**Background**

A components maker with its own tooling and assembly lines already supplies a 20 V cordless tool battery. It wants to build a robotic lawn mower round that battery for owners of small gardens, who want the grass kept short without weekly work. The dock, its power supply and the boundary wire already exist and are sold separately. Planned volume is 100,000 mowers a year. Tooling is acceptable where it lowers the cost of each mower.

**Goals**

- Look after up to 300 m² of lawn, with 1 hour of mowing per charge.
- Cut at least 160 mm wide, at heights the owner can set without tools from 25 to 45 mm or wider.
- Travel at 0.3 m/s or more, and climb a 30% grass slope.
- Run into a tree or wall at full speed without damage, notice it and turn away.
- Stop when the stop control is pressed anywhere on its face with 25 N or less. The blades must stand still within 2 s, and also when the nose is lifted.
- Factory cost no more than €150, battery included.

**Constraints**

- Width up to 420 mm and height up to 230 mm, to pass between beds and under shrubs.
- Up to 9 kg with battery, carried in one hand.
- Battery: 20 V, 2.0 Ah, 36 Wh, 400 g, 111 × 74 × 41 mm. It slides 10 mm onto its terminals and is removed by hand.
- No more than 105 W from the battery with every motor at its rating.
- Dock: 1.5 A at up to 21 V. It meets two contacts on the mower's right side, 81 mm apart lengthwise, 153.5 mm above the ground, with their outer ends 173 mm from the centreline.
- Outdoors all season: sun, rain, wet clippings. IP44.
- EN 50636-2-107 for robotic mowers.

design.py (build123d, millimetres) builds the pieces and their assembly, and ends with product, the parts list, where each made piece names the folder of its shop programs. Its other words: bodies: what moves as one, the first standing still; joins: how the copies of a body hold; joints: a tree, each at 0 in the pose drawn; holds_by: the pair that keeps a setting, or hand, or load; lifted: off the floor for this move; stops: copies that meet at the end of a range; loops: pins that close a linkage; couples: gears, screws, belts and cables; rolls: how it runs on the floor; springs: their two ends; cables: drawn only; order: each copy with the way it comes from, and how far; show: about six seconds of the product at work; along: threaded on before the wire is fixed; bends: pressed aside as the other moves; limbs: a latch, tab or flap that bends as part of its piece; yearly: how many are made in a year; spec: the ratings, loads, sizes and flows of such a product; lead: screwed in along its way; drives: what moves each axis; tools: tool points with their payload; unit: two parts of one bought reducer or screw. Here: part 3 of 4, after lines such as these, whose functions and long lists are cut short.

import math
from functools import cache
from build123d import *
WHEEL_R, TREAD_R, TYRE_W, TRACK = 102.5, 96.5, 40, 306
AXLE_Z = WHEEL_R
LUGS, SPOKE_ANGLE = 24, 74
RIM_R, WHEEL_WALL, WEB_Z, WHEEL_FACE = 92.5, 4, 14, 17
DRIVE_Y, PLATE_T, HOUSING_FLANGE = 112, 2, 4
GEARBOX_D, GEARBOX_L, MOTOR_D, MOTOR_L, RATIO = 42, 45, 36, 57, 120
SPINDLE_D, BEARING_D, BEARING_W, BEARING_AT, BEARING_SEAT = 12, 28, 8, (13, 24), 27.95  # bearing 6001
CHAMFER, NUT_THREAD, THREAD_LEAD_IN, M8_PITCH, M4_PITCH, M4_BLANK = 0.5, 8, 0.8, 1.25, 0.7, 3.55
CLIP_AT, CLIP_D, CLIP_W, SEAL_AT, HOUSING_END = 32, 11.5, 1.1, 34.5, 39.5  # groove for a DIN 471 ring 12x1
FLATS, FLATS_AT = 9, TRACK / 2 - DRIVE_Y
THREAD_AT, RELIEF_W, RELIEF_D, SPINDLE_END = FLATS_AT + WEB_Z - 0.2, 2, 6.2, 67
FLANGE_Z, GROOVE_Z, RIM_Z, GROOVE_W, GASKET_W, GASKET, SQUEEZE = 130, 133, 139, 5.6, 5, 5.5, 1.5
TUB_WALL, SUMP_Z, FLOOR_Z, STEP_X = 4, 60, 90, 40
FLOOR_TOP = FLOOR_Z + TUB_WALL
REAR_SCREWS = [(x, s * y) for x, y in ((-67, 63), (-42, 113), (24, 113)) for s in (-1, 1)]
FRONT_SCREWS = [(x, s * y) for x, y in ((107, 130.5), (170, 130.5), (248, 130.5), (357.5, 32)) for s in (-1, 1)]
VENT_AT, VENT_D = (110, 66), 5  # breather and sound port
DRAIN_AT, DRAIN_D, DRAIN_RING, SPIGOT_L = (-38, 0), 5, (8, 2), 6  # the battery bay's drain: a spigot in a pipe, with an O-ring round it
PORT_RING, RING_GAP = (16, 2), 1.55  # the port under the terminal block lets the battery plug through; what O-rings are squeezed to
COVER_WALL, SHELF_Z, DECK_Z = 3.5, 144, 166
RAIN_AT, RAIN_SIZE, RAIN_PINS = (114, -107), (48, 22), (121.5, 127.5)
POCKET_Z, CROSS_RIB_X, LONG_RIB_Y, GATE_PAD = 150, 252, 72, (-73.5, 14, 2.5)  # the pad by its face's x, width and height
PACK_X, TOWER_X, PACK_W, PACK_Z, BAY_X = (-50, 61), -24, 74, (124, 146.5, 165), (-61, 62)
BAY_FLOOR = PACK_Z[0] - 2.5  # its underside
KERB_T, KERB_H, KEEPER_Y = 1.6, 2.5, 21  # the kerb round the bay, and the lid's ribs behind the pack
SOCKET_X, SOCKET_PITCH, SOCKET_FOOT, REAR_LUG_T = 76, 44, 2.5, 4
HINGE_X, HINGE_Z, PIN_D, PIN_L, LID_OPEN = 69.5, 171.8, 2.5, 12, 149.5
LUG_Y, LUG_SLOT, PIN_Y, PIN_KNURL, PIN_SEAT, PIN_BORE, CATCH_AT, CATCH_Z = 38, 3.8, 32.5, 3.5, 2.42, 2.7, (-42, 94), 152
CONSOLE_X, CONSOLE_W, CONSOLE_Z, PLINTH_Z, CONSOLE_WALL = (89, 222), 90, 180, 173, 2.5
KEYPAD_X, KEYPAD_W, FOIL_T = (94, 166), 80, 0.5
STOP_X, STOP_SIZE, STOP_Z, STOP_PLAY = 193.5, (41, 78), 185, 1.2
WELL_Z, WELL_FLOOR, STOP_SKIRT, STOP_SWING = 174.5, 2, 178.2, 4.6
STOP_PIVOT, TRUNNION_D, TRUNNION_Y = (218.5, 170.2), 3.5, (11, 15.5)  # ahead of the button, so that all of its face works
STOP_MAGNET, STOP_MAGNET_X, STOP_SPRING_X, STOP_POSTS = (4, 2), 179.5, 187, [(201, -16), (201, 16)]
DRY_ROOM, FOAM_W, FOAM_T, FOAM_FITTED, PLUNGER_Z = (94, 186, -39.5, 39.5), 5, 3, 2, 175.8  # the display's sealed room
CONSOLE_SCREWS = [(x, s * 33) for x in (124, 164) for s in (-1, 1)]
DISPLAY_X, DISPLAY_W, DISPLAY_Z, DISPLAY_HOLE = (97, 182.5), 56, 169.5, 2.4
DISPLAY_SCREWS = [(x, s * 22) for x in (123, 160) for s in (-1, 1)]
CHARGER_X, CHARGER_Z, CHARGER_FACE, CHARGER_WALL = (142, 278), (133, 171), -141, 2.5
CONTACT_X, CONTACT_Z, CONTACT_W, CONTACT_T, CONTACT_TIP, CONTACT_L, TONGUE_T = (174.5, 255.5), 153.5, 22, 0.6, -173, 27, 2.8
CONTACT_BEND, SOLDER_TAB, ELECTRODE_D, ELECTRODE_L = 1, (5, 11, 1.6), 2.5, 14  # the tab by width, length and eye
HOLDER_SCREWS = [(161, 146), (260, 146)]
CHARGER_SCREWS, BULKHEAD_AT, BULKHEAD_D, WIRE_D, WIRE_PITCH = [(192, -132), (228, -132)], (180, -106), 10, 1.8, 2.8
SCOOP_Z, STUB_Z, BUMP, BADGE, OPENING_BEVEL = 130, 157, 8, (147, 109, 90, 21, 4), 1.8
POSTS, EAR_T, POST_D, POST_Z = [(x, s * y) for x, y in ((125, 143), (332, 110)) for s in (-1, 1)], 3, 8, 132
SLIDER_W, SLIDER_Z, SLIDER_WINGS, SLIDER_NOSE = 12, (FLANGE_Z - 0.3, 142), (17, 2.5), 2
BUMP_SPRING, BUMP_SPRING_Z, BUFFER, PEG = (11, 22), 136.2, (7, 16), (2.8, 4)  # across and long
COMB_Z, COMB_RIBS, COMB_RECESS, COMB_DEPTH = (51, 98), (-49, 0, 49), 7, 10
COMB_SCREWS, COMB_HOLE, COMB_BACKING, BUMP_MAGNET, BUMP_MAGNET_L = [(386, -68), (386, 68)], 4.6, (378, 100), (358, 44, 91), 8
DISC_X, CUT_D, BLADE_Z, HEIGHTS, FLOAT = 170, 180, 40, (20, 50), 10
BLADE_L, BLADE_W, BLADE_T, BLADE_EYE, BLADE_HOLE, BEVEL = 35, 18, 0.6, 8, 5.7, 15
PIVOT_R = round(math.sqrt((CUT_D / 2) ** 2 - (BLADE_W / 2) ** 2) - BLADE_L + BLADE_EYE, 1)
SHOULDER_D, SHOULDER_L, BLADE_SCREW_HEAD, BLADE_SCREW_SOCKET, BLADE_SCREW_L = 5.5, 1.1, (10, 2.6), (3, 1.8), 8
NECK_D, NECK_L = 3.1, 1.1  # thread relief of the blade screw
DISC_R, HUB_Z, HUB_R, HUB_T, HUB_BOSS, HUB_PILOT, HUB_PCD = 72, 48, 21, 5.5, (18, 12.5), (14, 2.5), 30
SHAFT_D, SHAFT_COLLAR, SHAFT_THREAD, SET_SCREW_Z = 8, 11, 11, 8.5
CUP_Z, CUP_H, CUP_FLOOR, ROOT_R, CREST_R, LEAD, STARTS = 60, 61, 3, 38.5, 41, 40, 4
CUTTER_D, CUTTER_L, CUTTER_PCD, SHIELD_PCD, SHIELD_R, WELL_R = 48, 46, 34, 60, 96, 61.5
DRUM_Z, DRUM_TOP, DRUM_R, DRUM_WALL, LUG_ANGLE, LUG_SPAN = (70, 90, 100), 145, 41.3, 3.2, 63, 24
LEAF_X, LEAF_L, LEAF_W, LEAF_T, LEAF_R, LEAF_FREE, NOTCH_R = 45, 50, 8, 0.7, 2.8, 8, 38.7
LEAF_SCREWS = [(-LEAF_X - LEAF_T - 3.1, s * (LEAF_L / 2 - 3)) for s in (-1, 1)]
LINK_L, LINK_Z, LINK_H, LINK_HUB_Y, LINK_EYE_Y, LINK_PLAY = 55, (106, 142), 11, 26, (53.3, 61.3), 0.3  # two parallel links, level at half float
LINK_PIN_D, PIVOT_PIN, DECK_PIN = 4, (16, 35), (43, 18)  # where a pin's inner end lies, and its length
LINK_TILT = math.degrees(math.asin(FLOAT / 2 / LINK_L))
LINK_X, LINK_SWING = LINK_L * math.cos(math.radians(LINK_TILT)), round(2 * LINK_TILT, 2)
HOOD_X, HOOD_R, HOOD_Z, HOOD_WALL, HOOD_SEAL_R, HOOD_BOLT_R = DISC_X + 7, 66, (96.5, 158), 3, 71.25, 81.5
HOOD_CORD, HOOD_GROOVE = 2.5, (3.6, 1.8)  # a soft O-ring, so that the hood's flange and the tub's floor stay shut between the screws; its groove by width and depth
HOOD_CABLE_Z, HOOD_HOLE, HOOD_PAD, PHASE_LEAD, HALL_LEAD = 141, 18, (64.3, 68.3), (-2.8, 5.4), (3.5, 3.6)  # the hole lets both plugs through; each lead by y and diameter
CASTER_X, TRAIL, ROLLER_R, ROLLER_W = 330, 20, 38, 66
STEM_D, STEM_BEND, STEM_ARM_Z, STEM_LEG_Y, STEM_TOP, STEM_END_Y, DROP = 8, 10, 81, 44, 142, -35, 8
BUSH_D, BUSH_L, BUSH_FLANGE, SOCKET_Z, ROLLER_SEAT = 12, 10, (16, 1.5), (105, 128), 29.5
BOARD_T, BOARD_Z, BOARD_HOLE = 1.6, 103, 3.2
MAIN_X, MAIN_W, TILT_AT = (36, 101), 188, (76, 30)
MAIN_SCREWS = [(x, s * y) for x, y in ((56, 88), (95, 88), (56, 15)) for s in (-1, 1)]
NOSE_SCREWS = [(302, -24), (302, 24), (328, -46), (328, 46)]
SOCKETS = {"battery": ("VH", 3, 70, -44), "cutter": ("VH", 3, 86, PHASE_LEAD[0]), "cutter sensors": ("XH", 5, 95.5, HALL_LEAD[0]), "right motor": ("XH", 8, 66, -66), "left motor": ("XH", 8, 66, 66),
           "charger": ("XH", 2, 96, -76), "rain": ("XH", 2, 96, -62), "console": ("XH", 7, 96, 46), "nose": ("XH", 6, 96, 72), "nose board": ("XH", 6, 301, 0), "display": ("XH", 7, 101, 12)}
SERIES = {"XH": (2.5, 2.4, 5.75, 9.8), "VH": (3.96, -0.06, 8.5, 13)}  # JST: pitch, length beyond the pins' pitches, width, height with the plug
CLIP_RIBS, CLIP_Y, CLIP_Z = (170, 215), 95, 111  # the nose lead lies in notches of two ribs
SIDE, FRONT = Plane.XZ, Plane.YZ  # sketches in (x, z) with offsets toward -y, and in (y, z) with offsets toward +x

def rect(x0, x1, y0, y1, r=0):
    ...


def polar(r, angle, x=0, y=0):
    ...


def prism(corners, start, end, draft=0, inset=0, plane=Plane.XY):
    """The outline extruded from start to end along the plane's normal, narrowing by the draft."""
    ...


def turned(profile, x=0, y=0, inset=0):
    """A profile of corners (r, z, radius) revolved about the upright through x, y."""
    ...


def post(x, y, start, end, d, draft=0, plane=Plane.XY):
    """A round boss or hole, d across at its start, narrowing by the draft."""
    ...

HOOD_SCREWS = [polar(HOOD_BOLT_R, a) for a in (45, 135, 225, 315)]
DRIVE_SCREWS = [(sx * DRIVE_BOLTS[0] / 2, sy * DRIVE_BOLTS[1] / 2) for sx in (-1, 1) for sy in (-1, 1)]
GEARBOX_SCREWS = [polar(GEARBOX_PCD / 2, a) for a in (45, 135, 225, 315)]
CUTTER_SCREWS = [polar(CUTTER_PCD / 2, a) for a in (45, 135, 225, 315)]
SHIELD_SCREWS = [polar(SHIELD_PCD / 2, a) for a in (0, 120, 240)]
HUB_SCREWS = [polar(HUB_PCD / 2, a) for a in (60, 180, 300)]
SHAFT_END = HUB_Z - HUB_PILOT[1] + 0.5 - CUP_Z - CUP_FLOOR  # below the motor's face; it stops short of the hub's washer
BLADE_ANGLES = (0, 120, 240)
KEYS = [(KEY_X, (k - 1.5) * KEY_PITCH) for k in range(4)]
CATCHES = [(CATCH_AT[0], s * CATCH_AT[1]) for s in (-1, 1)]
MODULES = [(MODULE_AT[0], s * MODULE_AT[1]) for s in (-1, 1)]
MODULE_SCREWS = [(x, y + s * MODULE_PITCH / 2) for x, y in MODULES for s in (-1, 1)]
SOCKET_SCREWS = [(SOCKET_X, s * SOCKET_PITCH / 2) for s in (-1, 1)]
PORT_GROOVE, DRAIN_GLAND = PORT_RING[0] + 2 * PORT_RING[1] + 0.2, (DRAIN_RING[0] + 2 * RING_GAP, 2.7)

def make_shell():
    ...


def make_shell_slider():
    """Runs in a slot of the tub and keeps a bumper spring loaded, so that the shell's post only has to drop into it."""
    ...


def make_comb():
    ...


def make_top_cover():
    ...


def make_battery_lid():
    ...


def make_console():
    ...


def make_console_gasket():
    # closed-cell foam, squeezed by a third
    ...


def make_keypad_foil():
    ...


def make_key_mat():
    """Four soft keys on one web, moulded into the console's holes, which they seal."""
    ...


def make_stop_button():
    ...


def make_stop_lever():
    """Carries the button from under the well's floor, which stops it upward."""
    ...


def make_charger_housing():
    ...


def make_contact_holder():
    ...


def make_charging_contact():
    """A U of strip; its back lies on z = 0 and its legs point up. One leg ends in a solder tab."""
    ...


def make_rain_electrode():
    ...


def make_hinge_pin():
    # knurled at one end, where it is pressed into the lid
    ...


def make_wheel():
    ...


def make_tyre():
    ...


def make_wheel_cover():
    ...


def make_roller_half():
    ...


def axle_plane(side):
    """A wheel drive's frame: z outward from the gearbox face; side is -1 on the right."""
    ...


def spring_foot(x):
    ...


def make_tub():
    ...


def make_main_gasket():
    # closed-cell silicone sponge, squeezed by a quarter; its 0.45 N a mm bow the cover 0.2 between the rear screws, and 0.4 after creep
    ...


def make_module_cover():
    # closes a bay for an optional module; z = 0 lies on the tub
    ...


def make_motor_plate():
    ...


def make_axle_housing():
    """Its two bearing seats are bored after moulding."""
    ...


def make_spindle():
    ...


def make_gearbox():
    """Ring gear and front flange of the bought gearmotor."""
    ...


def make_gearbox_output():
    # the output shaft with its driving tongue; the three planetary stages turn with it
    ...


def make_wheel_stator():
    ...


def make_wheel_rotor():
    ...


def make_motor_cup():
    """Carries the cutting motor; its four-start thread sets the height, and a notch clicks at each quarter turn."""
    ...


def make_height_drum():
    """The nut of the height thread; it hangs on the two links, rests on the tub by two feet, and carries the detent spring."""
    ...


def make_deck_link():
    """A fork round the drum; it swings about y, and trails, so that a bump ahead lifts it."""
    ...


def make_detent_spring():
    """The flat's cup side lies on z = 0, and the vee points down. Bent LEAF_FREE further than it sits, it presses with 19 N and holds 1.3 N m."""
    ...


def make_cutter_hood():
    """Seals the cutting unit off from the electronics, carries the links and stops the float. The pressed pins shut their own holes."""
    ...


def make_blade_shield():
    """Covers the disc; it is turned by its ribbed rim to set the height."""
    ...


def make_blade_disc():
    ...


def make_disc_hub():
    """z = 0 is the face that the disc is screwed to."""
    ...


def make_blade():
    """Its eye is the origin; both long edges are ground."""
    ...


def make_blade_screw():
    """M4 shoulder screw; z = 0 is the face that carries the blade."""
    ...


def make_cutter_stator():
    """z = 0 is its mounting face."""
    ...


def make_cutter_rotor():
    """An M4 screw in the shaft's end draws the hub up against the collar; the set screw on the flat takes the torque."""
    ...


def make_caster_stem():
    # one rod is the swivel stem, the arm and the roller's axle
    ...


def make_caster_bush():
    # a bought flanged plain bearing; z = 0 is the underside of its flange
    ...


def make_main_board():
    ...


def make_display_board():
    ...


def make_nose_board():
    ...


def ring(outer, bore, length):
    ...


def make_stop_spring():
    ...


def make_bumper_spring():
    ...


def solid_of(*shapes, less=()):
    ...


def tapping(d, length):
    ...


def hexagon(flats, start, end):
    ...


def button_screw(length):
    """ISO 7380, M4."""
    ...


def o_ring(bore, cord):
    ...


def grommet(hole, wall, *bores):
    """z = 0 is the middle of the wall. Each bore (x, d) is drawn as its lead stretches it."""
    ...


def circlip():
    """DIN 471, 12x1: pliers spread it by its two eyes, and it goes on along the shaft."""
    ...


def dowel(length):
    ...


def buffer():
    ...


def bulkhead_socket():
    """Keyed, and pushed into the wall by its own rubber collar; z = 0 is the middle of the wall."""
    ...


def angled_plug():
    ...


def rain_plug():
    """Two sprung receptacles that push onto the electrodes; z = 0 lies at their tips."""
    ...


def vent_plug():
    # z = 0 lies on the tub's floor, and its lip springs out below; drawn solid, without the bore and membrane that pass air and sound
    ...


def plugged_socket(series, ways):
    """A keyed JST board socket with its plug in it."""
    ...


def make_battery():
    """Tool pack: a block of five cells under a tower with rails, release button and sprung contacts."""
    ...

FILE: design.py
def make_battery_socket():
    # its rails are as long as the bay under the lid's pad lets the pack slide
    x0, x1, z, foot = PACK_X[1] + 0.5, SOCKET_X + PORT_GROOVE / 2 + 0.6, PACK_Z[1], SOCKET_X - PORT_GROOVE / 2 - 0.6
    body = [prism(rect(foot, x1, -28, 28, 3), SHELF_Z, SHELF_Z + SOCKET_FOOT), prism(rect(foot, x1, -16, 16), SHELF_Z, z + 13), prism(rect(x0, x1, -16, 16), SHELF_Z + KERB_H + 0.5, z + 13)]
    blades = [prism(rect(x0 - 9.5, x0, y - 0.5, y + 0.5), z + 4, z + 11) for y in (-12, -4, 4, 12)]
    rails = [prism(rect(x0 - 9.5, foot + 6, s * 24.8, s * 28), z + 4, z + 8) for s in (-1, 1)] + [prism(rect(foot + 3, foot + 6, s * 24.8, s * 28), SHELF_Z, z + 5) for s in (-1, 1)]
    return solid_of(*body, *blades, *rails, less=[post(x, y, SHELF_Z - 1, SHELF_Z + 4, 3.9) for x, y in SOCKET_SCREWS])


# ---------------------------------------------------------------- assembly

UPWARD = Rot(180, 0, 0)  # a screw driven from below
CUTTER, HOOD, CASTER = Pos(DISC_X, 0, 0), Pos(HOOD_X, 0, 0), Pos(CASTER_X, 0, 0)
SIDES = (-1, 1)  # copy 1 is on the right, copy 2 on the left
DRIVES = [axle_plane(s).location for s in SIDES]
SPINS = [drive * Rot(0, 0, -s * SPOKE_ANGLE) for drive, s in zip(DRIVES, SIDES)]
WHEELS = [spin * Pos(0, 0, FLATS_AT) for spin in SPINS]
ROLLER = Plane((CASTER_X - TRAIL, 0, ROLLER_R), x_dir=(1, 0, 0), z_dir=(0, 1, 0)).location
ROLLER_ENDS = [ROLLER, ROLLER * Rot(180, 0, 0)]
BLADES = [CUTTER * Rot(0, 0, a) * Pos(PIVOT_R, 0, BLADE_Z - BLADE_T / 2) for a in BLADE_ANGLES]
COLLAR_Z = SOCKET_Z[0] - BUSH_FLANGE[1] - 12.6
SOCKET_Z_TOP = BOARD_Z + BOARD_T


def socket_place(name):
    x, y = SOCKETS[name][2:]
    return Pos(x, y, DISPLAY_Z) * UPWARD if name == "display" else Pos(x, y, SOCKET_Z_TOP)


if __name__ == "__main__":
    wheel, tyre, wheel_cover, plate, housing, spindle = make_wheel(), make_tyre(), make_wheel_cover(), make_motor_plate(), make_axle_housing(), make_spindle()
    gearbox, output, stator, rotor = make_gearbox(), make_gearbox_output(), make_wheel_stator(), make_wheel_rotor()
    outer_ring, inner_ring, shaft_seal, drive_ring = ring(BEARING_D, 17.4, BEARING_W), ring(17.1, SPINDLE_D, BEARING_W), ring(BEARING_D + 0.3, SPINDLE_D, 4.5), o_ring(GEARBOX_D, 2)
    clip, link, slider, rubber, pivot_pin, deck_pin = circlip(), make_deck_link(), make_shell_slider(), buffer(), dowel(PIVOT_PIN[1]), dowel(DECK_PIN[1])
    nut = solid_of(hexagon(13, 0, 6.8), post(0, 0, 6.8, 9.2, 12.2, 20), less=[post(0, 0, 0, 10, 8)])
    washer8, washer4, washer3 = ring(16, 8.4, 1.6), ring(16, 4.3, 1), ring(9, 3.2, 0.8)
    blade, blade_screw, insert, bush, half = make_blade(), make_blade_screw(), solid_of(post(0, 0, 0, -6, 5), less=[post(0, 0, 1, -7, 4)]), make_caster_bush(), make_roller_half()
    retainer, magnet = ring(15, STEM_D, 1.3), solid_of(post(0, 0, 0, 3, 8))
    set_screw = solid_of(turned([(0, -5), (1.55, -5), (2, -4.5), (2, 0), (0, 0)]), less=[hexagon(2, -2, 0)])
    contact, electrode, bumper_spring, module_cover = make_charging_contact(), make_rain_electrode(), make_bumper_spring(), make_module_cover()
    socket8, socket7, socket6, socket2 = (plugged_socket("XH", ways) for ways in (8, 7, 6, 2))
    hinge_pin = make_hinge_pin()
    assembly = Compound(children=[
        Pos() * make_tub(),  # Tub-1
        Pos(0, 0, GROOVE_Z) * make_main_gasket(),  # Main gasket-1
        Pos() * make_top_cover(),  # Top cover-1
        *[Pos(x, y, RIM_Z + REAR_LUG_T) * tapping(4.2, 13) for x, y in REAR_SCREWS],  # Rear cover screw
        *[Pos(x, y, FLANGE_Z) * UPWARD * tapping(4.2, 19) for x, y in FRONT_SCREWS],  # Front cover screw
        *[Pos(x, y, FLOOR_Z) * module_cover for x, y in MODULES],  # Module cover
        *[Pos(x, y, FLOOR_Z - 2.5) * UPWARD * tapping(3.5, 9.5) for x, y in MODULE_SCREWS],  # Module screw
        Pos(*VENT_AT, FLOOR_TOP) * vent_plug(),  # Vent plug-1
        Pos(*DRAIN_AT, BAY_FLOOR - DRAIN_GLAND[1] + DRAIN_RING[1] / 2) * o_ring(*DRAIN_RING),  # Drain O-ring-1
        Pos(SOCKET_X, 0, SHELF_Z - RING_GAP / 2) * o_ring(*PORT_RING),  # Port O-ring-1
        Pos() * make_battery_lid(),  # Battery lid-1
        *[Pos(HINGE_X, s * PIN_Y, HINGE_Z) * Rot(-s * 90, 0, 0) * hinge_pin for s in SIDES],  # Hinge pin
        *[Pos(x, y, z) * magnet for z in (CATCH_Z - 3, CATCH_Z) for x, y in CATCHES],  # Catch magnet
        Pos() * make_battery(),  # Battery-1
        Pos() * make_battery_socket(),  # Battery socket-1
        *[Pos(x, y, SHELF_Z + SOCKET_FOOT) * tapping(3.5, 9.5) for x, y in SOCKET_SCREWS],  # Socket screw
        Pos() * make_console(),  # Console-1
        Pos(0, 0, DECK_Z) * make_console_gasket(),  # Console gasket-1
        *[Pos(x, y, DECK_Z - COVER_WALL) * UPWARD * tapping(3.5, 13) for x, y in CONSOLE_SCREWS],  # Console screw
        Pos(0, 0, CONSOLE_Z - FOIL_T) * make_keypad_foil(),  # Keypad foil-1
        Pos() * make_key_mat(),  # Key mat-1
        Pos(0, 0, DISPLAY_Z) * make_display_board(),  # Display board-1
        *[Pos(x, y, DISPLAY_Z) * UPWARD * tapping(2.2, 6.5) for x, y in DISPLAY_SCREWS],  # Display screw
        Pos() * make_stop_button(),  # Stop button-1
        Pos(STOP_SPRING_X, 0, WELL_Z) * make_stop_spring(),  # Stop spring-1
        Pos(STOP_MAGNET_X, 0, STOP_SKIRT) * solid_of(post(0, 0, 0, STOP_MAGNET[1], STOP_MAGNET[0])),  # Stop magnet-1
        Pos() * make_stop_lever(),  # Stop lever-1
        *[Pos(x, y, STOP_PIVOT[1]) * UPWARD * tapping(2.9, 9.5) for x, y in STOP_POSTS],  # Stop screw
        *[Pos(x, RAIN_AT[1], DECK_Z + 1) * electrode for x in RAIN_PINS],  # Rain electrode
        Pos(sum(RAIN_PINS) / 2, RAIN_AT[1], DECK_Z + 1 - ELECTRODE_L) * rain_plug(),  # Rain plug-1
        Pos() * make_charger_housing(),  # Charger housing-1
        Pos() * make_contact_holder(),  # Contact holder-1
        *[Plane((x, CONTACT_TIP, CONTACT_Z), x_dir=(0, 0, 1), z_dir=(0, 1, 0)).location * contact for x in CONTACT_X],  # Charging contact
        *[Pos(x, CHARGER_FACE + 3.58, z) * Rot(-90, 0, 0) * tapping(2.9, 13) for x, z in HOLDER_SCREWS],  # Holder screw
        *[Pos(x, y, RIM_Z) * UPWARD * tapping(3.5, 19) for x, y in CHARGER_SCREWS],  # Charger screw
        Pos(*BULKHEAD_AT, POCKET_Z - COVER_WALL / 2) * bulkhead_socket(),  # Charger socket-1
        Pos(*BULKHEAD_AT, POCKET_Z - COVER_WALL / 2) * angled_plug(),  # Charger plug-1
        HOOD * Plane((-sum(HOOD_PAD) / 2, 0, HOOD_CABLE_Z), x_dir=(0, 1, 0), z_dir=(-1, 0, 0)).location * grommet(HOOD_HOLE, HOOD_PAD[1] - HOOD_PAD[0], PHASE_LEAD, HALL_LEAD),  # Grommet-1
        Pos() * make_shell(),  # Shell-1
        Pos() * make_comb(),  # Comb-1

        *[Pos(x, y, COMB_Z[1] - 3.1) * UPWARD * tapping(4.2, 13) for x, y in COMB_SCREWS],  # Comb screw
        Pos(*BUMP_MAGNET) * Rot(0, 90, 0) * solid_of(post(0, 0, 0, BUMP_MAGNET_L, 8)),  # Bump magnet-1
        *[Pos(x, y) * slider for x, y in POSTS],  # Shell slider
        *[Pos(x, y, SLIDER_Z[0] - 1) * washer4 for x, y in POSTS],  # Post washer
        *[Pos(x, y, SLIDER_Z[0] - 1) * UPWARD * tapping(3.5, 13) for x, y in POSTS],  # Post screw
        *[Pos(spring_foot(x), y, BUMP_SPRING_Z) * Rot(0, 90, 0) * bumper_spring for x, y in POSTS[2:]],  # Bumper spring
        *[Pos(spring_foot(x), y, BUMP_SPRING_Z) * Rot(0, 90, 0) * rubber for x, y in POSTS[2:]],  # Buffer
        *[at * wheel for at in WHEELS],  # Wheel
        *[at * tyre for at in WHEELS],  # Tyre
        *[at * wheel_cover for at in WHEELS],  # Wheel cover
        *[at * Pos(0, 0, WEB_Z) * washer8 for at in WHEELS],  # Wheel washer
        *[at * Pos(0, 0, WEB_Z + 1.6) * nut for at in WHEELS],  # Wheel nut
        *[at * spindle for at in SPINS],  # Spindle
        *[at * Pos(0, 0, CLIP_AT) * clip for at in SPINS],  # Spindle clip
        *[at * Pos(0, 0, z) * inner_ring for at in DRIVES for z in BEARING_AT],  # Bearing inner ring
        *[at * Pos(0, 0, z) * outer_ring for at in DRIVES for z in BEARING_AT],  # Bearing outer ring
        *[at * Pos(0, 0, SEAL_AT) * shaft_seal for at in DRIVES],  # Shaft seal
        *[at * housing for at in DRIVES],  # Axle housing
        *[at * plate for at in DRIVES],  # Motor plate
        *[at * Pos(0, 0, z) * drive_ring for at in DRIVES for z in (-0.78, PLATE_T + 0.78)],  # Drive O-ring
        *[at * Pos(x, y, PLATE_T + HOUSING_FLANGE) * tapping(4.2, 16) for at in DRIVES for x, y in DRIVE_SCREWS],  # Drive screw
        *[at * Pos(x, y, PLATE_T) * button_screw(8) for at in DRIVES for x, y in GEARBOX_SCREWS],  # Gearbox screw
        *[at * gearbox for at in DRIVES],  # Gearbox
        *[at * output for at in SPINS],  # Gearbox output
        *[at * stator for at in DRIVES],  # Wheel stator
        *[at * rotor for at in DRIVES],  # Wheel rotor
        HOOD * make_cutter_hood(),  # Cutter hood-1
        HOOD * Pos(0, 0, HOOD_Z[0] - HOOD_GROOVE[1] / 2) * o_ring(2 * HOOD_SEAL_R - HOOD_CORD, HOOD_CORD),  # Hood O-ring-1
        *[HOOD * Pos(x, y, HOOD_Z[0] + 3) * tapping(4.2, 13) for x, y in HOOD_SCREWS],  # Hood screw
        *[CUTTER * Pos(LINK_X, 0, z) * Rot(0, -LINK_TILT, 0) * link for z in LINK_Z],  # Deck link
        *[CUTTER * Pos(LINK_X, s * PIVOT_PIN[0], z) * Rot(-s * 90, 0, 0) * pivot_pin for s in SIDES for z in LINK_Z],  # Pivot pin
        *[CUTTER * Pos(0, s * DECK_PIN[0], z - FLOAT / 2) * Rot(-s * 90, 0, 0) * deck_pin for s in SIDES for z in LINK_Z],  # Deck pin
        CUTTER * make_height_drum(),  # Height drum-1
        CUTTER * Plane((-LEAF_X, 0, DRUM_Z[2] - LEAF_W / 2), x_dir=(0, 1, 0), z_dir=(-1, 0, 0)).location * make_detent_spring(),  # Detent spring-1
        *[CUTTER * Pos(x, y, DRUM_Z[2]) * washer3 for x, y in LEAF_SCREWS],  # Detent washer
        *[CUTTER * Pos(x, y, DRUM_Z[2] + 0.8) * tapping(2.9, 9.5) for x, y in LEAF_SCREWS],  # Detent screw
        CUTTER * make_motor_cup(),  # Motor cup-1
        CUTTER * Pos(0, 0, CUP_Z + CUP_FLOOR) * make_cutter_stator(),  # Cutter stator-1
        CUTTER * Pos(0, 0, CUP_Z + CUP_FLOOR) * make_cutter_rotor(),  # Cutter rotor-1
        *[CUTTER * Pos(x, y, CUP_Z) * UPWARD * button_screw(8) for x, y in CUTTER_SCREWS],  # Cutter screw
        CUTTER * make_blade_shield(),  # Blade shield-1
        *[CUTTER * Pos(x, y, CUP_Z - 2.8) * UPWARD * tapping(3.5, 13) for x, y in SHIELD_SCREWS],  # Shield screw
        CUTTER * Pos(0, 0, HUB_Z) * make_disc_hub(),  # Disc hub-1
        CUTTER * Pos(SHAFT_D / 2 + 4.5, 0, HUB_Z + SET_SCREW_Z) * Rot(0, 90, 0) * set_screw,  # Set screw-1
        CUTTER * Pos(0, 0, HUB_Z - HUB_PILOT[1] - 1) * ring(12, 4.3, 1),  # Hub washer-1
        CUTTER * Pos(0, 0, HUB_Z - HUB_PILOT[1] - 1) * UPWARD * button_screw(10),  # Hub screw-1
        CUTTER * make_blade_disc(),  # Blade disc-1
        *[CUTTER * Pos(x, y, HUB_Z - 3) * UPWARD * button_screw(8) for x, y in HUB_SCREWS],  # Disc screw
        *[at * Pos(0, 0, SHOULDER_L) * UPWARD * insert for at in BLADES],  # Blade insert
        *[at * blade for at in BLADES],  # Blade
        *[at * UPWARD * blade_screw for at in BLADES],  # Blade screw
        CASTER * make_caster_stem(),  # Caster stem-1
        CASTER * Pos(0, 0, SOCKET_Z[0]) * UPWARD * bush,  # Caster bush-1
        CASTER * Pos(0, 0, SOCKET_Z[1]) * bush,  # Caster bush-2
        *[at * Pos(0, 0, ROLLER_SEAT) * bush for at in ROLLER_ENDS],  # Caster bush
        *[at * half for at in ROLLER_ENDS],  # Roller half
        CASTER * Pos(0, 0, SOCKET_Z[1] + BUSH_FLANGE[1] + DROP) * retainer,  # Retainer-1
        *[at * Pos(0, 0, ROLLER_SEAT + BUSH_FLANGE[1] + 0.3) * retainer for at in ROLLER_ENDS],  # Retainer
        CASTER * Pos(0, 0, COLLAR_Z) * solid_of(ring(16, STEM_D, 8), less=[post(0, 4, 0, 9, 4, plane=FRONT)]),  # Stem collar-1
        CASTER * Pos(STEM_D / 2 + 5, 0, COLLAR_Z + 4) * Rot(0, 90, 0) * set_screw,  # Set screw-2
        CASTER * Pos(0, 0, COLLAR_Z + 8) * ring(18, 8.2, 3),  # Lift magnet-1
        CASTER * Pos(0, 0, SOCKET_Z[1] - 7) * solid_of(post(0, 0, 0, 23.2, 20.4), less=[post(0, 0, 0, 22, 18)]),  # Stem cap-1
        CASTER * Pos(0, 0, COLLAR_Z + 11) * washer8,  # Thrust washer-1
        Pos(0, 0, BOARD_Z) * make_main_board(),  # Main board-1
        Pos(0, 0, BOARD_Z) * make_nose_board(),  # Nose board-1
        *[Pos(x, y, SOCKET_Z_TOP) * tapping(2.9, 9.5) for x, y in MAIN_SCREWS + NOSE_SCREWS],  # Board screw
        socket_place("battery") * plugged_socket("VH", 3),  # Power socket-1
        socket_place("cutter") * plugged_socket("VH", 3),  # Cutter socket-1
        socket_place("cutter sensors") * plugged_socket("XH", 5),  # Hall socket-1
        *[socket_place(name) * socket8 for name in ("right motor", "left motor")],  # Motor socket
        *[socket_place(name) * socket7 for name in ("console", "display")],  # Console socket
        *[socket_place(name) * socket6 for name in ("nose", "nose board")],  # Signal socket
        *[socket_place(name) * socket2 for name in ("charger", "rain")],  # Small socket
        Pos(*TILT_AT, SOCKET_Z_TOP) * solid_of(post(0, 0, 0, 11, 5)),  # Tilt switch-1
    ])


ORANGE, DARK, BLACK, RED = "#f2661a plastic", "#38383a plastic", "#1f1f21 plastic", "#d8202c plastic"
GEARMOTOR = "brushless motor 18 V 15 W with Hall sensors and planetary gearbox 42 mm 120:1"
CUTTER_MOTOR = "brushless motor 48 mm, 18 V 60 W 2800 rpm with Hall sensors, IP54, 8 mm shaft with collar, flat and M4 end thread in two 608-2RS bearings"
MADE = {
    "Shell": ("ASA", ORANGE), "Comb": ("ASA", DARK), "Tub": ("PP-GF30", BLACK), "Top cover": ("ASA", DARK), "Battery lid": ("ASA", DARK), "Console": ("ASA", DARK),
    "Keypad foil": ("PET", "#262a2a plastic"), "Key mat": ("TPE", "#c8c8c8 plastic"), "Console gasket": ("foam", "black rubber"), "Stop button": ("ASA", RED), "Charger housing": ("ASA", DARK), "Contact holder": ("PC V0", RED),
    "Charging contact": ("brass C260", "nickel"), "Rain electrode": ("stainless steel 304", "stainless steel"), "Hinge pin": ("stainless steel 304", "stainless steel"),
    "Main gasket": ("foam", "white rubber"), "Module cover": ("PP-GF30", BLACK), "Wheel": ("PP-GF30", BLACK), "Tyre": ("TPE", "#2b2b2d plastic"), "Wheel cover": ("ASA", "#5a5a5a plastic"),
    "Motor plate": ("galvanised steel DX51D", "zinc steel"), "Axle housing": ("PA6-GF30", BLACK), "Spindle": ("stainless steel 303", "stainless steel"),
    "Cutter hood": ("PP-GF30", BLACK), "Height drum": ("acetal (POM)", "white plastic"), "Detent spring": ("stainless spring steel 301", "stainless steel"), "Motor cup": ("PP-GF30", BLACK),
    "Blade shield": ("PP-GF30", BLACK), "Disc hub": ("aluminium 6061-T6", "aluminium"), "Blade disc": ("PA6-GF30", BLACK), "Blade": ("stainless steel 420", "stainless steel"),
    "Blade screw": ("stainless steel 304", "stainless steel"), "Caster stem": ("stainless steel 304", "stainless steel"), "Roller half": ("PP", "#2b2b2d plastic"),
    "Main board": ("FR4", "green"), "Display board": ("FR4", "green"), "Nose board": ("FR4", "green"),
    "Stop spring": ("stainless steel 304", "stainless steel"), "Bumper spring": ("stainless steel 304", "stainless steel"),
    "Deck link": ("PA6-GF30", BLACK), "Shell slider": ("acetal (POM)", BLACK), "Stop lever": ("acetal (POM)", BLACK),
}
STANDARD = {
    "Rear cover screw": "TAPPING 4.2x13", "Front cover screw": "TAPPING 4.2x19", "Drive screw": "TAPPING 4.2x16", "Hood screw": "TAPPING 4.2x13",
    "Module screw": "TAPPING 3.5x9.5", "Socket screw": "TAPPING 3.5x9.5", "Console screw": "TAPPING 3.5x13", "Charger screw": "TAPPING 3.5x19", "Comb screw": "TAPPING 4.2x13",
    "Post screw": "TAPPING 3.5x13", "Shield screw": "TAPPING 3.5x13", "Display screw": "TAPPING 2.2x6.5", "Stop screw": "TAPPING 2.9x9.5", "Detent screw": "TAPPING 2.9x9.5", "Board screw": "TAPPING 2.9x9.5", "Holder screw": "TAPPING 2.9x13",
    "Gearbox screw": "ISO7380 M4x8 with locking patch", "Cutter screw": "ISO7380 M4x8 with locking patch", "Disc screw": "ISO7380 M4x8 with locking patch",
    "Hub screw": "ISO7380 M4x10 with locking patch", "Set screw": "ISO4026 M4x5 with locking patch", "Blade insert": "INSERT M4x6",
    "Wheel nut": "ISO7040 M8", "Wheel washer": "ISO7089 M8", "Thrust washer": "ISO7089 M8", "Pivot pin": "ISO2338 4x35", "Deck pin": "ISO2338 4x18",
    "Drive O-ring": "ORING 42x2", "Port O-ring": "ORING 16x2", "Drain O-ring": "ORING 8x2",
    "Catch magnet": "MAGNET 8x3", "Bump magnet": "MAGNET 8x8", "Stop magnet": "MAGNET 4x2",
}


def tapped(spots, start, end):
    return [{"male": False, "d": 4, "pitch": 0.7, "from": [x, y, start], "to": [x, y, end]} for x, y in spots]


UNITS = {  # name, material, finish, grams
    "Gearbox": (GEARMOTOR, "steel", "blackened steel", 225), "Gearbox output": (GEARMOTOR, "steel", "steel", 130),
    "Wheel stator": (GEARMOTOR, "steel", "zinc steel", 215), "Wheel rotor": (GEARMOTOR, "steel", "steel", 70),
    "Cutter stator": (CUTTER_MOTOR, "steel", "zinc steel", 380), "Cutter rotor": (CUTTER_MOTOR, "steel", "steel", 110),
    "Battery": ("lithium-ion tool battery pack 20 V 2.0 Ah, 5 cells, with protection board and thermistor", "ABS", BLACK, 400),
    "Battery socket": ("terminal block with rails for the 20 V tool battery, 4 blades 15 A", "PA6", BLACK, 18),
    "Bearing inner ring": ("ball bearing 6001-2RS", "bearing steel 100Cr6", "steel", 7), "Bearing outer ring": ("ball bearing 6001-2RS", "bearing steel 100Cr6", "steel", 15),
    "Hood O-ring": ("O-ring 140x2.5, EPDM, 50 Shore A", "rubber EPDM", "black rubber", 2.5),
    "Vent plug": ("push-in breather plug with an acoustic membrane, for a 5 mm hole, IP67", "rubber EPDM", "black rubber", 0.3),
    "Shaft seal": ("radial shaft seal 12x28x4.5 NBR", "rubber NBR", "black rubber", 4), "Grommet": ("sealing grommet for an 18 mm hole and two cables of 3.6 and 5.4 mm", "rubber EPDM", "black rubber", 2),
    "Buffer": ("push-on polyurethane buffer 7 x 16, 92 Shore A", "rubber PU", "black rubber", 0.7), "Stem cap": ("round push-on rubber cap 18 x 22", "rubber EPDM", "black rubber", 2.4),
    "Post washer": ("wide washer 4.3x16x1", "stainless steel 304", "stainless steel", 1.5), "Hub washer": ("DIN 9021 washer 4.3x12x1", "stainless steel 304", "stainless steel", 0.8),
    "Spindle clip": ("DIN 471 retaining ring 12x1, external circlip", "spring steel", "blackened steel", 0.5), "Rain plug": ("2-way push-on receptacle clip for 2.5 mm pins, crimped", "PA6", "white plastic", 1),
    "Charger socket": ("sealed 2-way bulkhead socket with rubber collar for a 10 mm hole, 3 A, IP67", "rubber EPDM", "black rubber", 2), "Charger plug": ("sealed 2-way angled plug, 3 A, IP67", "PA6", BLACK, 1.5),
    "Retainer": ("push-on retaining clip for an 8 mm shaft", "stainless spring steel 301", "stainless steel", 0.5), "Stem collar": ("DIN 705 A8 shaft collar, zinc plated", "steel", "zinc steel", 9),
    "Caster bush": ("flanged plain bearing 8x12x10, POM", "acetal (POM)", "white plastic", 1.2), "Lift magnet": ("neodymium ring magnet 18x8.2x3", "steel", "nickel", 4.5),
    "Detent washer": ("DIN 9021 washer 3.2x9x0.8", "stainless steel 304", "stainless steel", 0.4), "Cutter socket": ("JST VH 3-way socket with plug, black, 10 A", "PA6", BLACK, 2),
    "Hall socket": ("JST XH 5-way socket with plug, 3 A", "PA6", "white plastic", 1), "Console socket": ("JST XH 7-way socket with plug, 3 A", "PA6", "white plastic", 1.4),
    "Power socket": ("JST VH 3-way socket with plug, 10 A", "PA6", "white plastic", 2), "Motor socket": ("JST XH 8-way socket with plug, 3 A", "PA6", "white plastic", 1.5),
    "Signal socket": ("JST XH 6-way socket with plug, 3 A", "PA6", "white plastic", 1.2), "Small socket": ("JST XH 2-way socket with plug, 3 A", "PA6", "white plastic", 0.5),
    "Tilt switch": ("sealed ball tilt switch 5 x 11, closed upright, open from 45 degrees to any side", "steel", "nickel", 0.8),
}
PIECES = {name: {"folder": name.lower().replace(" ", "_"), "material": material, "finish": finish} for name, (material, finish) in MADE.items()}
PIECES |= {name: {"bought": sold} for name, sold in STANDARD.items()}
PIECES |= {name: {"bought": sold, "material": material, "finish": finish, "grams": grams} for name, (sold, material, finish, grams) in UNITS.items()}
PIECES["Gearbox"]["threads"], PIECES["Cutter stator"]["threads"] = tapped(GEARBOX_SCREWS, 0, -8), tapped(CUTTER_SCREWS, 0, 7)
PIECES["Cutter rotor"]["threads"] = tapped([(0, 0)], SHAFT_END, SHAFT_END + SHAFT_THREAD)
PIECES["Stem collar"]["threads"] = [{"male": False, "d": 4, "pitch": 0.7, "from": [4, 0, 4], "to": [8, 0, 4]}]
PIECES["Disc hub"]["threads"] = tapped(HUB_SCREWS, 0, HUB_T) + [{"male": False, "d": 4, "pitch": M4_PITCH, "from": [SHAFT_D / 2, 0, SET_SCREW_Z], "to": [HUB_BOSS[0] / 2, 0, SET_SCREW_Z]}]
PIECES["Spindle"]["threads"] = [{"male": True, "d": NUT_THREAD, "pitch": M8_PITCH, "from": [0, 0, THREAD_AT + RELIEF_W], "to": [0, 0, SPINDLE_END]}]
PIECES["Blade screw"]["threads"] = [{"male": True, "d": 4, "pitch": M4_PITCH, "from": [0, 0, -SHOULDER_L - NECK_L], "to": [0, 0, -SHOULDER_L - BLADE_SCREW_L]}]
PIECES["Detent spring"]["flexible"] = PIECES["Spindle clip"]["flexible"] = True
for wetted in ("Pivot pin", "Deck pin", "Cutter screw", "Disc screw", "Hub screw", "Set screw", "Shield screw", "Detent screw"):
    PIECES[wetted]["material"] = "stainless steel 304"


def copies(name, *numbers):
    return [f"{name}-{n}" for n in numbers]


def one(*names):
    return [f"{name}-1" for name in names]


def upto(name, last, first=1):
    return copies(name, *range(first, last + 1))


def put(names, way=None, travel=0):
    step = {"put": [names] if isinstance(names, str) else names}
    return step | {"from": way, "travel": travel} if way else step


ABOVE, BELOW = [0, 0, 1], [0, 0, -1]
HANDS = [(1, "right", -1), (2, "left", 1)]
MAIN_SOCKETS = one("Power socket", "Cutter socket", "Hall socket", "Console socket", "Signal socket", "Tilt switch") + upto("Motor socket", 2) + upto("Small socket", 2)


def drive_steps(n, hand, s):
    """One wheel drive is built aside."""
    out, inn, pair = [0, s, 0], [0, -s, 0], (2 * n - 1, 2 * n)
    bearing = [[f"Bearing inner ring-{k}", f"Bearing outer ring-{k}"] for k in pair]
    # The inner bearing goes onto the loose spindle first, and into the housing by its outer ring; the outer one is pressed on both rings at once, with the spindle's head on the anvil
    return [
        {"group": f"{hand} spindle", "steps": [put(f"Spindle-{n}"), put(bearing[0], out, 60)]},
        {"group": f"{hand} axle", "steps": [put(f"Axle housing-{n}"), put(f"@{hand} spindle", inn, 80), put(bearing[1], out, 50),
                                            put(f"Spindle clip-{n}", out, 40), put(f"Shaft seal-{n}", out, 40), put(f"Drive O-ring-{pair[1]}", inn, 20)]},
        {"group": f"{hand} motor", "steps": [put([f"{part}-{n}" for part in ("Gearbox", "Gearbox output", "Wheel stator", "Wheel rotor")]), put(f"Drive O-ring-{pair[0]}", out, 20),
                                             put(f"Motor plate-{n}", out, 20), put(upto("Gearbox screw", 4 * n, 4 * n - 3), out, 20)]},
        put(f"@{hand} motor", out, 130), put(f"@{hand} axle", out, 40), put(upto("Drive screw", 4 * n, 4 * n - 3), out, 30)]


def wheel_steps(n, hand, s):
    out = [0, s, 0]
    return [{"group": f"{hand} tyre", "steps": [put(f"Wheel-{n}"), put(f"Tyre-{n}", out, 50)]}, put(f"@{hand} tyre", out, 60),
            put(f"Wheel washer-{n}", out, 30), put(f"Wheel nut-{n}", out, 30), put(f"Wheel cover-{n}", out, 30)]


def lead(d, colour, *corners, ends_on="chassis"):
    """A cable along corners, each rounded to a little over three diameters."""
    spots, through = [Vector(c) for c in corners], []
    ways = [(b - a).normalized() for a, b in zip(spots, spots[1:])]
    for p, u, v in zip(spots[1:], ways, ways[1:]):
        reach = 3.3 * d * math.tan(math.radians(u.get_angle(v)) / 2)
        through += [["chassis", p - u * reach, u], ["chassis", p + v * reach, v]]
    through = [["chassis", spots[0], ways[0]], *through, [ends_on, spots[-1], ways[-1]]]
    return {"d": d, "finish": f"{colour} rubber", "through": [[body, [round(c, 2) for c in p], [round(c, 3) for c in way]] for body, p, way in through]}


def plug(name, rise, aside=0):
    """The two corners with which a lead stands in a plug: its top, and the height at which the lead turns."""
    series, _, x, y = SOCKETS[name]
    return (x, y + aside, DISPLAY_Z - SERIES[series][3] if name == "display" else SOCKET_Z_TOP + SERIES[series][3]), (x, y + aside, rise)


def battery_lead(k, colour):
    (plugged, (x, y, z)), port = plug("battery", 130 - 2.2 * k, k * SERIES["VH"][0]), (SOCKET_X, 2.5 * k)
    return lead(WIRE_D, colour, plugged, (x, y, z), (78, y - 8, z), (78, -104, z), (91, -104, z), (91, -40, z), (SOCKET_X, -16, z), (*port, z), (*port, SHELF_Z + 0.5))


def charging_lead(s, colour):
    """From the main board to the bulkhead socket."""
    x, y, z = BULKHEAD_AT[0] + s * WIRE_PITCH / 2, BULKHEAD_AT[1], 126 + s * 1.1
    return lead(WIRE_D, colour, *plug("charger", z, s * 1.25), (140, -82, z), (228, -82, z), (228, y, z), (x, y, z), (x, y, POCKET_Z - COVER_WALL - 1.3))


def contact_lead(x, s, colour):
    """From the charger's plug to a contact's solder tab, long enough to plug it in with the charger lifted 40 mm."""
    (px, py), z = BULKHEAD_AT, CONTACT_Z + TONGUE_T / 2 + CONTACT_T / 2
    py += s * WIRE_PITCH / 2
    loop = [(px + 20, py, z + 2), (px + 32, -116, z), (x, -116, z)] if x > px else [(px + 17, py, z + 2), (px + 21, -122, z + 6), (x, -122, z)]
    return lead(WIRE_D, colour, (px + 8, py, z + 2), *loop, (x, CONTACT_TIP + CONTACT_L + SOLDER_TAB[1], z))


def cutter_lead(name, at, *loop):
    """From its plug through the hood's grommet, round a loop (x from the disc, y, z) and down to the motor."""
    (y, d), (x1, y1, _) = at, loop[-1]
    return lead(d, "black", *plug(name, HOOD_CABLE_Z), (DISC_X - 50, y, HOOD_CABLE_Z), *((DISC_X + x, y, z) for x, y, z in loop), (DISC_X + x1, y1, CUP_Z + CUP_FLOOR + CUTTER_L), ends_on="cup")


def rain_lead(x, s):
    y, z = RAIN_AT[1], 137 - s
    return lead(1.4, "white", *plug("rain", z, s * 1.25), (130, -68, z), (168, -80, z), (168, -94, z), (x, y, z), (x, y, DECK_Z - 1 - ELECTRODE_L))


# Each lead to the top cover has a loop, so that the cover lifts 80 mm before it is unplugged
CABLES = [
    *(battery_lead(k, colour) for k, colour in ((-1, "red"), (0, "white"), (1, "black"))),
    *(lead(4, "black", *plug(f"{hand} motor", 132), (36, s * 66, 132), (34, s * 44, 116), (34, s * 17, 116), (17, s * 17, 108.4)) for _, hand, s in HANDS),
    cutter_lead("cutter", PHASE_LEAD, (-30, -10, 148), (5, -32, 148), (34, -8, 147), (21, 26, 146), (-12, 12, 146)),
    cutter_lead("cutter sensors", HALL_LEAD, (-34, 1, 146), (2, -20, 141), (22, -6, 140), (14, 15, 140), (-5, 4, 140)),
    lead(4, "grey", *plug("console", 143), (96, 108, 143), (124, 108, 143), (124, 64, 143), *plug("display", 143)[::-1]),
    lead(4, "grey", *plug("nose", 130), (125, CLIP_Y, 124), (155, CLIP_Y, CLIP_Z), (228, CLIP_Y, CLIP_Z), (262, 90, 122), (301, 30, 129), *plug("nose board", 129)[::-1]),
    *(part for x, s, colour in zip(CONTACT_X, SIDES, ("black", "red")) for part in (charging_lead(s, colour), contact_lead(x, s, colour))),
    *(rain_lead(x, s) for x, s in zip(RAIN_PINS, SIDES)),
]

product = {
    "name": "Robotic lawn mower",
    "yearly": 100000,
    "pieces": PIECES,
    "bodies": {
        "chassis": ["Tub-1"],
        **{f"{hand} wheel": [f"{part}-{n}" for part in ("Wheel", "Tyre", "Wheel cover", "Wheel washer", "Wheel nut", "Spindle", "Spindle clip", "Gearbox output")] + copies("Bearing inner ring", 2 * n - 1, 2 * n) for n, hand, _ in HANDS},
        **{f"{hand} rotor": [f"Wheel rotor-{n}"] for n, hand, _ in HANDS},
        "lower link": ["Deck link-1"], "upper link": ["Deck link-2"],
        "drum": one("Height drum", "Detent spring") + upto("Detent washer", 2) + upto("Detent screw", 2) + upto("Deck pin", 4),
        "cup": one("Motor cup", "Cutter stator", "Blade shield") + upto("Cutter screw", 4) + upto("Shield screw", 3),
        "disc": one("Cutter rotor", "Disc hub", "Set screw", "Hub washer", "Hub screw", "Blade disc") + upto("Disc screw", 3) + upto("Blade insert", 3) + upto("Blade screw", 3),
        **{f"blade {n}": [f"Blade-{n}"] for n in (1, 2, 3)},
        "caster": one("Caster stem", "Stem collar", "Lift magnet", "Thrust washer") + ["Set screw-2"] + upto("Retainer", 3),
        "roller": upto("Roller half", 2) + copies("Caster bush", 3, 4),
        "shell": one("Shell", "Comb", "Bump magnet") + upto("Comb screw", 2) + upto("Shell slider", 4) + upto("Post washer", 4) + upto("Post screw", 4),
        "lid": one("Battery lid") + upto("Hinge pin", 2) + copies("Catch magnet", 3, 4),
        "button": one("Stop button", "Stop magnet", "Stop lever") + upto("Stop screw", 2),
    },
    "joins": [
        *([f"Tyre-{n}", f"Wheel-{n}", "overmould"] for n in (1, 2)), *([f"Wheel cover-{n}", f"Wheel-{n}", "snap"] for n in (1, 2)),
        *([f"Bearing outer ring-{k}", f"Axle housing-{(k + 1) // 2}", "press"] for k in (1, 2, 3, 4)), *([f"Bearing inner ring-{k}", f"Spindle-{(k + 1) // 2}", "press"] for k in (1, 2, 3, 4)),
        *([f"Shaft seal-{n}", f"Axle housing-{n}", "press"] for n in (1, 2)),
        *([f"Blade insert-{n}", "Blade disc-1", "press"] for n in (1, 2, 3)),  # knurled, and sunk in hot
        ["Caster bush-1", "Tub-1", "press"], ["Caster bush-2", "Tub-1", "press"], ["Caster bush-3", "Roller half-1", "press"], ["Caster bush-4", "Roller half-2", "press"],  # each also lies under a clip or washer
        ["Roller half-1", "Roller half-2", "weld"], *([f"Retainer-{n}", "Caster stem-1", "clamp"] for n in (1, 2, 3)),
        ["Lift magnet-1", "Stem collar-1", "magnet"], ["Lift magnet-1", "Thrust washer-1", "magnet"],
        *([pin, "Cutter hood-1", "press"] for pin in upto("Pivot pin", 4)), *([pin, "Height drum-1", "press"] for pin in upto("Deck pin", 4)), *([name, "Tub-1", "press"] for name in upto("Buffer", 2)),
        *([pin, "Battery lid-1", "press"] for pin in upto("Hinge pin", 2)), *([f"Catch magnet-{n}", "Top cover-1" if n < 3 else "Battery lid-1", "glue"] for n in (1, 2, 3, 4)),
        ["Stop magnet-1", "Stop button-1", "glue"], ["Bump magnet-1", "Comb-1", "glue"],
        ["Vent plug-1", "Tub-1", "press"], ["Stem cap-1", "Tub-1", "press"], ["Charger socket-1", "Top cover-1", "press"], ["Charger plug-1", "Charger socket-1", "press"], ["Grommet-1", "Cutter hood-1", "press"],
        ["Keypad foil-1", "Console-1", "glue"], ["Key mat-1", "Console-1", "overmould"], ["Console gasket-1", "Top cover-1", "glue"],
        ["Battery-1", "Top cover-1", "rests"],  # on the bay's floor, where the socket's rails and the lid's ribs keep it
        *(["Rain plug-1", pin, "clamp"] for pin in upto("Rain electrode", 2)),
        *([f"Rain electrode-{n}", "Top cover-1", "glue"] for n in (1, 2)), *([f"Charging contact-{n}", "Contact holder-1", "glue"] for n in (1, 2)),
        *([socket, "Main board-1", "solder"] for socket in MAIN_SOCKETS),
        ["Signal socket-2", "Nose board-1", "solder"], ["Console socket-2", "Display board-1", "solder"],
    ],
    "joints": [
        *({"name": f"{hand} wheel", "type": "hinge", "on": "chassis", "moves": f"{hand} wheel", "at": [0, s * TRACK / 2, AXLE_Z], "axis": [0, 1, 0]} for _, hand, s in HANDS),
        *({"name": f"{hand} rotor", "type": "hinge", "on": "chassis", "moves": f"{hand} rotor", "at": [0, s * (DRIVE_Y - GEARBOX_L - MOTOR_L / 2), AXLE_Z], "axis": [0, 1, 0]} for _, hand, s in HANDS),
        {"name": "deck float", "type": "hinge", "on": "chassis", "moves": "lower link", "at": [DISC_X + LINK_X, 0, LINK_Z[0]], "axis": [0, 1, 0], "range": [0, LINK_SWING], "holds_by": "load"},
        {"name": "upper link", "type": "hinge", "on": "chassis", "moves": "upper link", "at": [DISC_X + LINK_X, 0, LINK_Z[1]], "axis": [0, 1, 0]},
        {"name": "deck level", "type": "hinge", "on": "lower link", "moves": "drum", "at": [DISC_X, 0, LINK_Z[0] - FLOAT / 2], "axis": [0, 1, 0]},
        {"name": "cutting height", "type": "screw", "on": "drum", "moves": "cup", "at": [DISC_X, 0, DRUM_Z[1]], "axis": ABOVE, "pitch": LEAD,
         "range": [360 * (h - BLADE_Z) / LEAD for h in HEIGHTS], "holds_by": ["Detent spring-1", "Motor cup-1"]},
        {"name": "cutting disc", "type": "hinge", "on": "cup", "moves": "disc", "at": [DISC_X, 0, HUB_Z], "axis": ABOVE},
        *({"name": f"blade {n}", "type": "hinge", "on": "disc", "moves": f"blade {n}", "at": [*polar(PIVOT_R, a, DISC_X), BLADE_Z], "axis": ABOVE} for n, a in enumerate(BLADE_ANGLES, 1)),
        {"name": "caster", "type": "turn-slide", "on": "chassis", "moves": "caster", "at": [CASTER_X, 0, SOCKET_Z[0]], "axis": ABOVE, "range": {"slide": [-DROP, 0]}, "lifted": True},
        {"name": "caster roll", "type": "hinge", "on": "caster", "moves": "roller", "at": [CASTER_X - TRAIL, 0, ROLLER_R], "axis": [0, 1, 0]},
        {"name": "bumper", "type": "slide", "on": "chassis", "moves": "shell", "at": [POSTS[-1][0], 0, FLANGE_Z], "axis": [-1, 0, 0], "range": [0, BUMP]},  # a knock from the side is read from the wheels' current and the tilt sensor
        # two pairs of magnets hold the lid shut; it needs about 90 degrees for the battery, and swings on until it lies on the console
        {"name": "lid", "type": "hinge", "on": "chassis", "moves": "lid", "at": [HINGE_X, 0, HINGE_Z], "axis": [0, 1, 0], "range": [0, LID_OPEN], "holds_by": "hand"},
        {"name": "stop button", "type": "hinge", "on": "chassis", "moves": "button", "at": [STOP_PIVOT[0], 0, STOP_PIVOT[1]], "axis": [0, -1, 0], "range": [0, STOP_SWING]},
    ],
    "stops": [
        {"joint": "deck float", "at": 0, "between": ["Height drum-1", "Tub-1"]}, {"joint": "deck float", "at": LINK_SWING, "between": ["Height drum-1", "Cutter hood-1"]},
        {"joint": "bumper", "at": 0, "between": ["Shell slider-3", "Tub-1"]}, {"joint": "bumper", "at": BUMP, "between": ["Shell slider-1", "Tub-1"]},
        {"joint": "lid", "at": LID_OPEN, "between": ["Battery lid-1", "Console-1"]},
        {"joint": "stop button", "at": 0, "between": ["Stop lever-1", "Console-1"]}, {"joint": "stop button", "at": STOP_SWING, "between": ["Stop button-1", "Console-1"]},
    ],
    "loops": [{"between": ["upper link", "drum"], "at": [DISC_X, 0, LINK_Z[1] - FLOAT / 2], "axis": [0, 1, 0]}],
    "couples": [{"follows": f"{hand} rotor", "drive": f"{hand} wheel", "ratio": RATIO, "between": [f"Wheel rotor-{n}", f"Gearbox output-{n}"], "unit": True} for n, hand, _ in HANDS],
    "drives": [
        *({"joint": f"{hand} wheel", "by": [f"Wheel stator-{n}", f"Wheel rotor-{n}"], "rated": 2.5, "peak": 5, "speed": 200, "brake": False} for n, hand, _ in HANDS),
        {"joint": "cutting disc", "by": ["Cutter stator-1", "Cutter rotor-1"], "rated": 0.17, "peak": 0.3, "speed": 16800, "brake": False},
    ],
    "tools": [{"on": "Blade disc-1", "at": [DISC_X, 0, BLADE_Z], "payload_kg": 0}],
    "rolls": {"along": [1, 0, 0], "wheels": [["right wheel", "Tyre-1"], ["left wheel", "Tyre-2"], ["caster roll", "Roller half-1", "Roller half-2"]]},
    "limbs": [{"name": f"key {n}", "of": "Key mat-1", "box": [[x - 3.5, y - 3.5, PLUNGER_Z - 1], [x + 3.5, y + 3.5, CONSOLE_Z + 1]], "at": [x - 3.5, y, CONSOLE_Z], "axis": [0, 1, 0], "range": [0, 11]}
              for n, (x, y) in enumerate(KEYS, 1)],
    "bends": [["Detent spring-1", "Motor cup-1"], ["Buffer-1", "Shell slider-3"], ["Buffer-2", "Shell slider-4"]],
    "springs": [
        {"copy": "Stop spring-1", "from": ["chassis", [STOP_SPRING_X, 0, WELL_Z]], "to": ["button", [STOP_SPRING_X, 0, STOP_Z - 2]]},
        *({"copy": f"Bumper spring-{n}", "from": ["shell", [x - SLIDER_W / 2, y, BUMP_SPRING_Z]], "to": ["chassis", [spring_foot(x), y, BUMP_SPRING_Z]]} for n, (x, y) in enumerate(POSTS[2:], 1)),
    ],
    # Rails: 18 to 20 V from the battery, through a 7.5 A fuse (5.8 A with all motors at their ratings) and the power latch; 5 V 1 A from a step-down converter; 3.3 V 0.5 A from a regulator behind it.
    #   The left key opens the latch and the processor holds it; it lets go at the same key, on a low pack, or after ten idle minutes, and the pack then feeds nothing.
    #   The dock's 1.5 A at up to 21 V comes from the two contacts by the red and black charging leads and the bulkhead plug, through a diode, a switch and a 3 A fuse, to the battery.
    #   It also feeds the converter, so a mower that is off or flat wakes on its dock and charges.
    # Battery and its thermistor: red, white and black wires of 0.75 mm2 to J1.
    # Wheel motors (1 A, 2 A peak) and their Hall sensors: bridges U4 and U5, 2.8 A each and limited to 2 A, by the black eight-core leads of 0.14 mm2 to J3 and J4.
    # Cutting motor (3.5 A at 80 %, 6.1 A peak): six MOSFETs that lose under 1 W together, on the controller U6, limited to 6.7 A, by the thick black lead of 3 x 0.75 mm2 to J2.
    #   Its current: a 15 milliohm shunt, read from its own pads by the amplifier U12, gives the processor 0.3 V an ampere.
    #   Its Hall sensors: the thin black five-core lead to J9. Both have a loop in the hood for height and float.
    # Brakes: no mechanical one. Whenever the cutting bridge is off, three diodes and a switch put 3.3 ohms across its motor.
    #   After 0.6 s, at a third of the speed, the processor shorts the windings through U6's brake input, which stops the disc in under 2 s.
    #   The wheels are held by shorted windings, and while the stop button is down by their gearing alone.
    # Stop button: its magnet, south pole down, gives 9 mT up and 34 mT down at two linear Hall sensors on the display board, by the short grey seven-core lead to J7.
    #   Outside 5 to 17 mT (from half the stroke on, or with the magnet lost or reversed, or a core broken) U11 and the gates U7 and U8 take the enable off all three bridges.
    #   The processor does so too from the second sensor, at a quarter of the stroke or if the two disagree, and keeps them off until the start keys are pressed.
    # Keys and digits: the display board's driver, on I2C in the same lead.
    # Boundary coils, lift and bump sensors: nose board, by the long grey six-core lead to J8 and the processor's inputs; lift (6 mT standing, 0.2 mT hanging) also cuts the cutting bridge at U8, as does a broken lead.
    #   The lift signal reaches U8 through the ball tilt switch, so a mower turned over keeps its disc off without the processor; a capacitor behind the switch bridges jolts of up to 0.1 s.
    # Rain electrodes: white leads to J6, and through 10 kilohms to an analogue input. Tilt sensor, which also stops the disc when the rear is raised, and Wi-Fi module: on the main board. There is no fan.
    "cables": CABLES,
    "order": [
        put("Tub-1"), put("Vent plug-1", ABOVE, 50), put("Drain O-ring-1", ABOVE, 30), put("Caster bush-1", BELOW, 30), put("Caster bush-2", ABOVE, 30), put(upto("Module cover", 2), BELOW, 50), put(upto("Module screw", 4), BELOW, 50),
        *drive_steps(*HANDS[0]), *drive_steps(*HANDS[1]),

        {"group": "motor cup", "steps": [put("Motor cup-1"), put(one("Cutter stator", "Cutter rotor"), ABOVE, 90), put(upto("Cutter screw", 4), BELOW, 20), put("Disc hub-1", BELOW, 20),
                                         put("Hub washer-1", BELOW, 10), put("Hub screw-1", BELOW, 20), put("Set screw-1", [1, 0, 0], 20)]},
        {"group": "hood", "steps": [put("Cutter hood-1"), put("Grommet-1", [-1, 0, 0], 15)]},
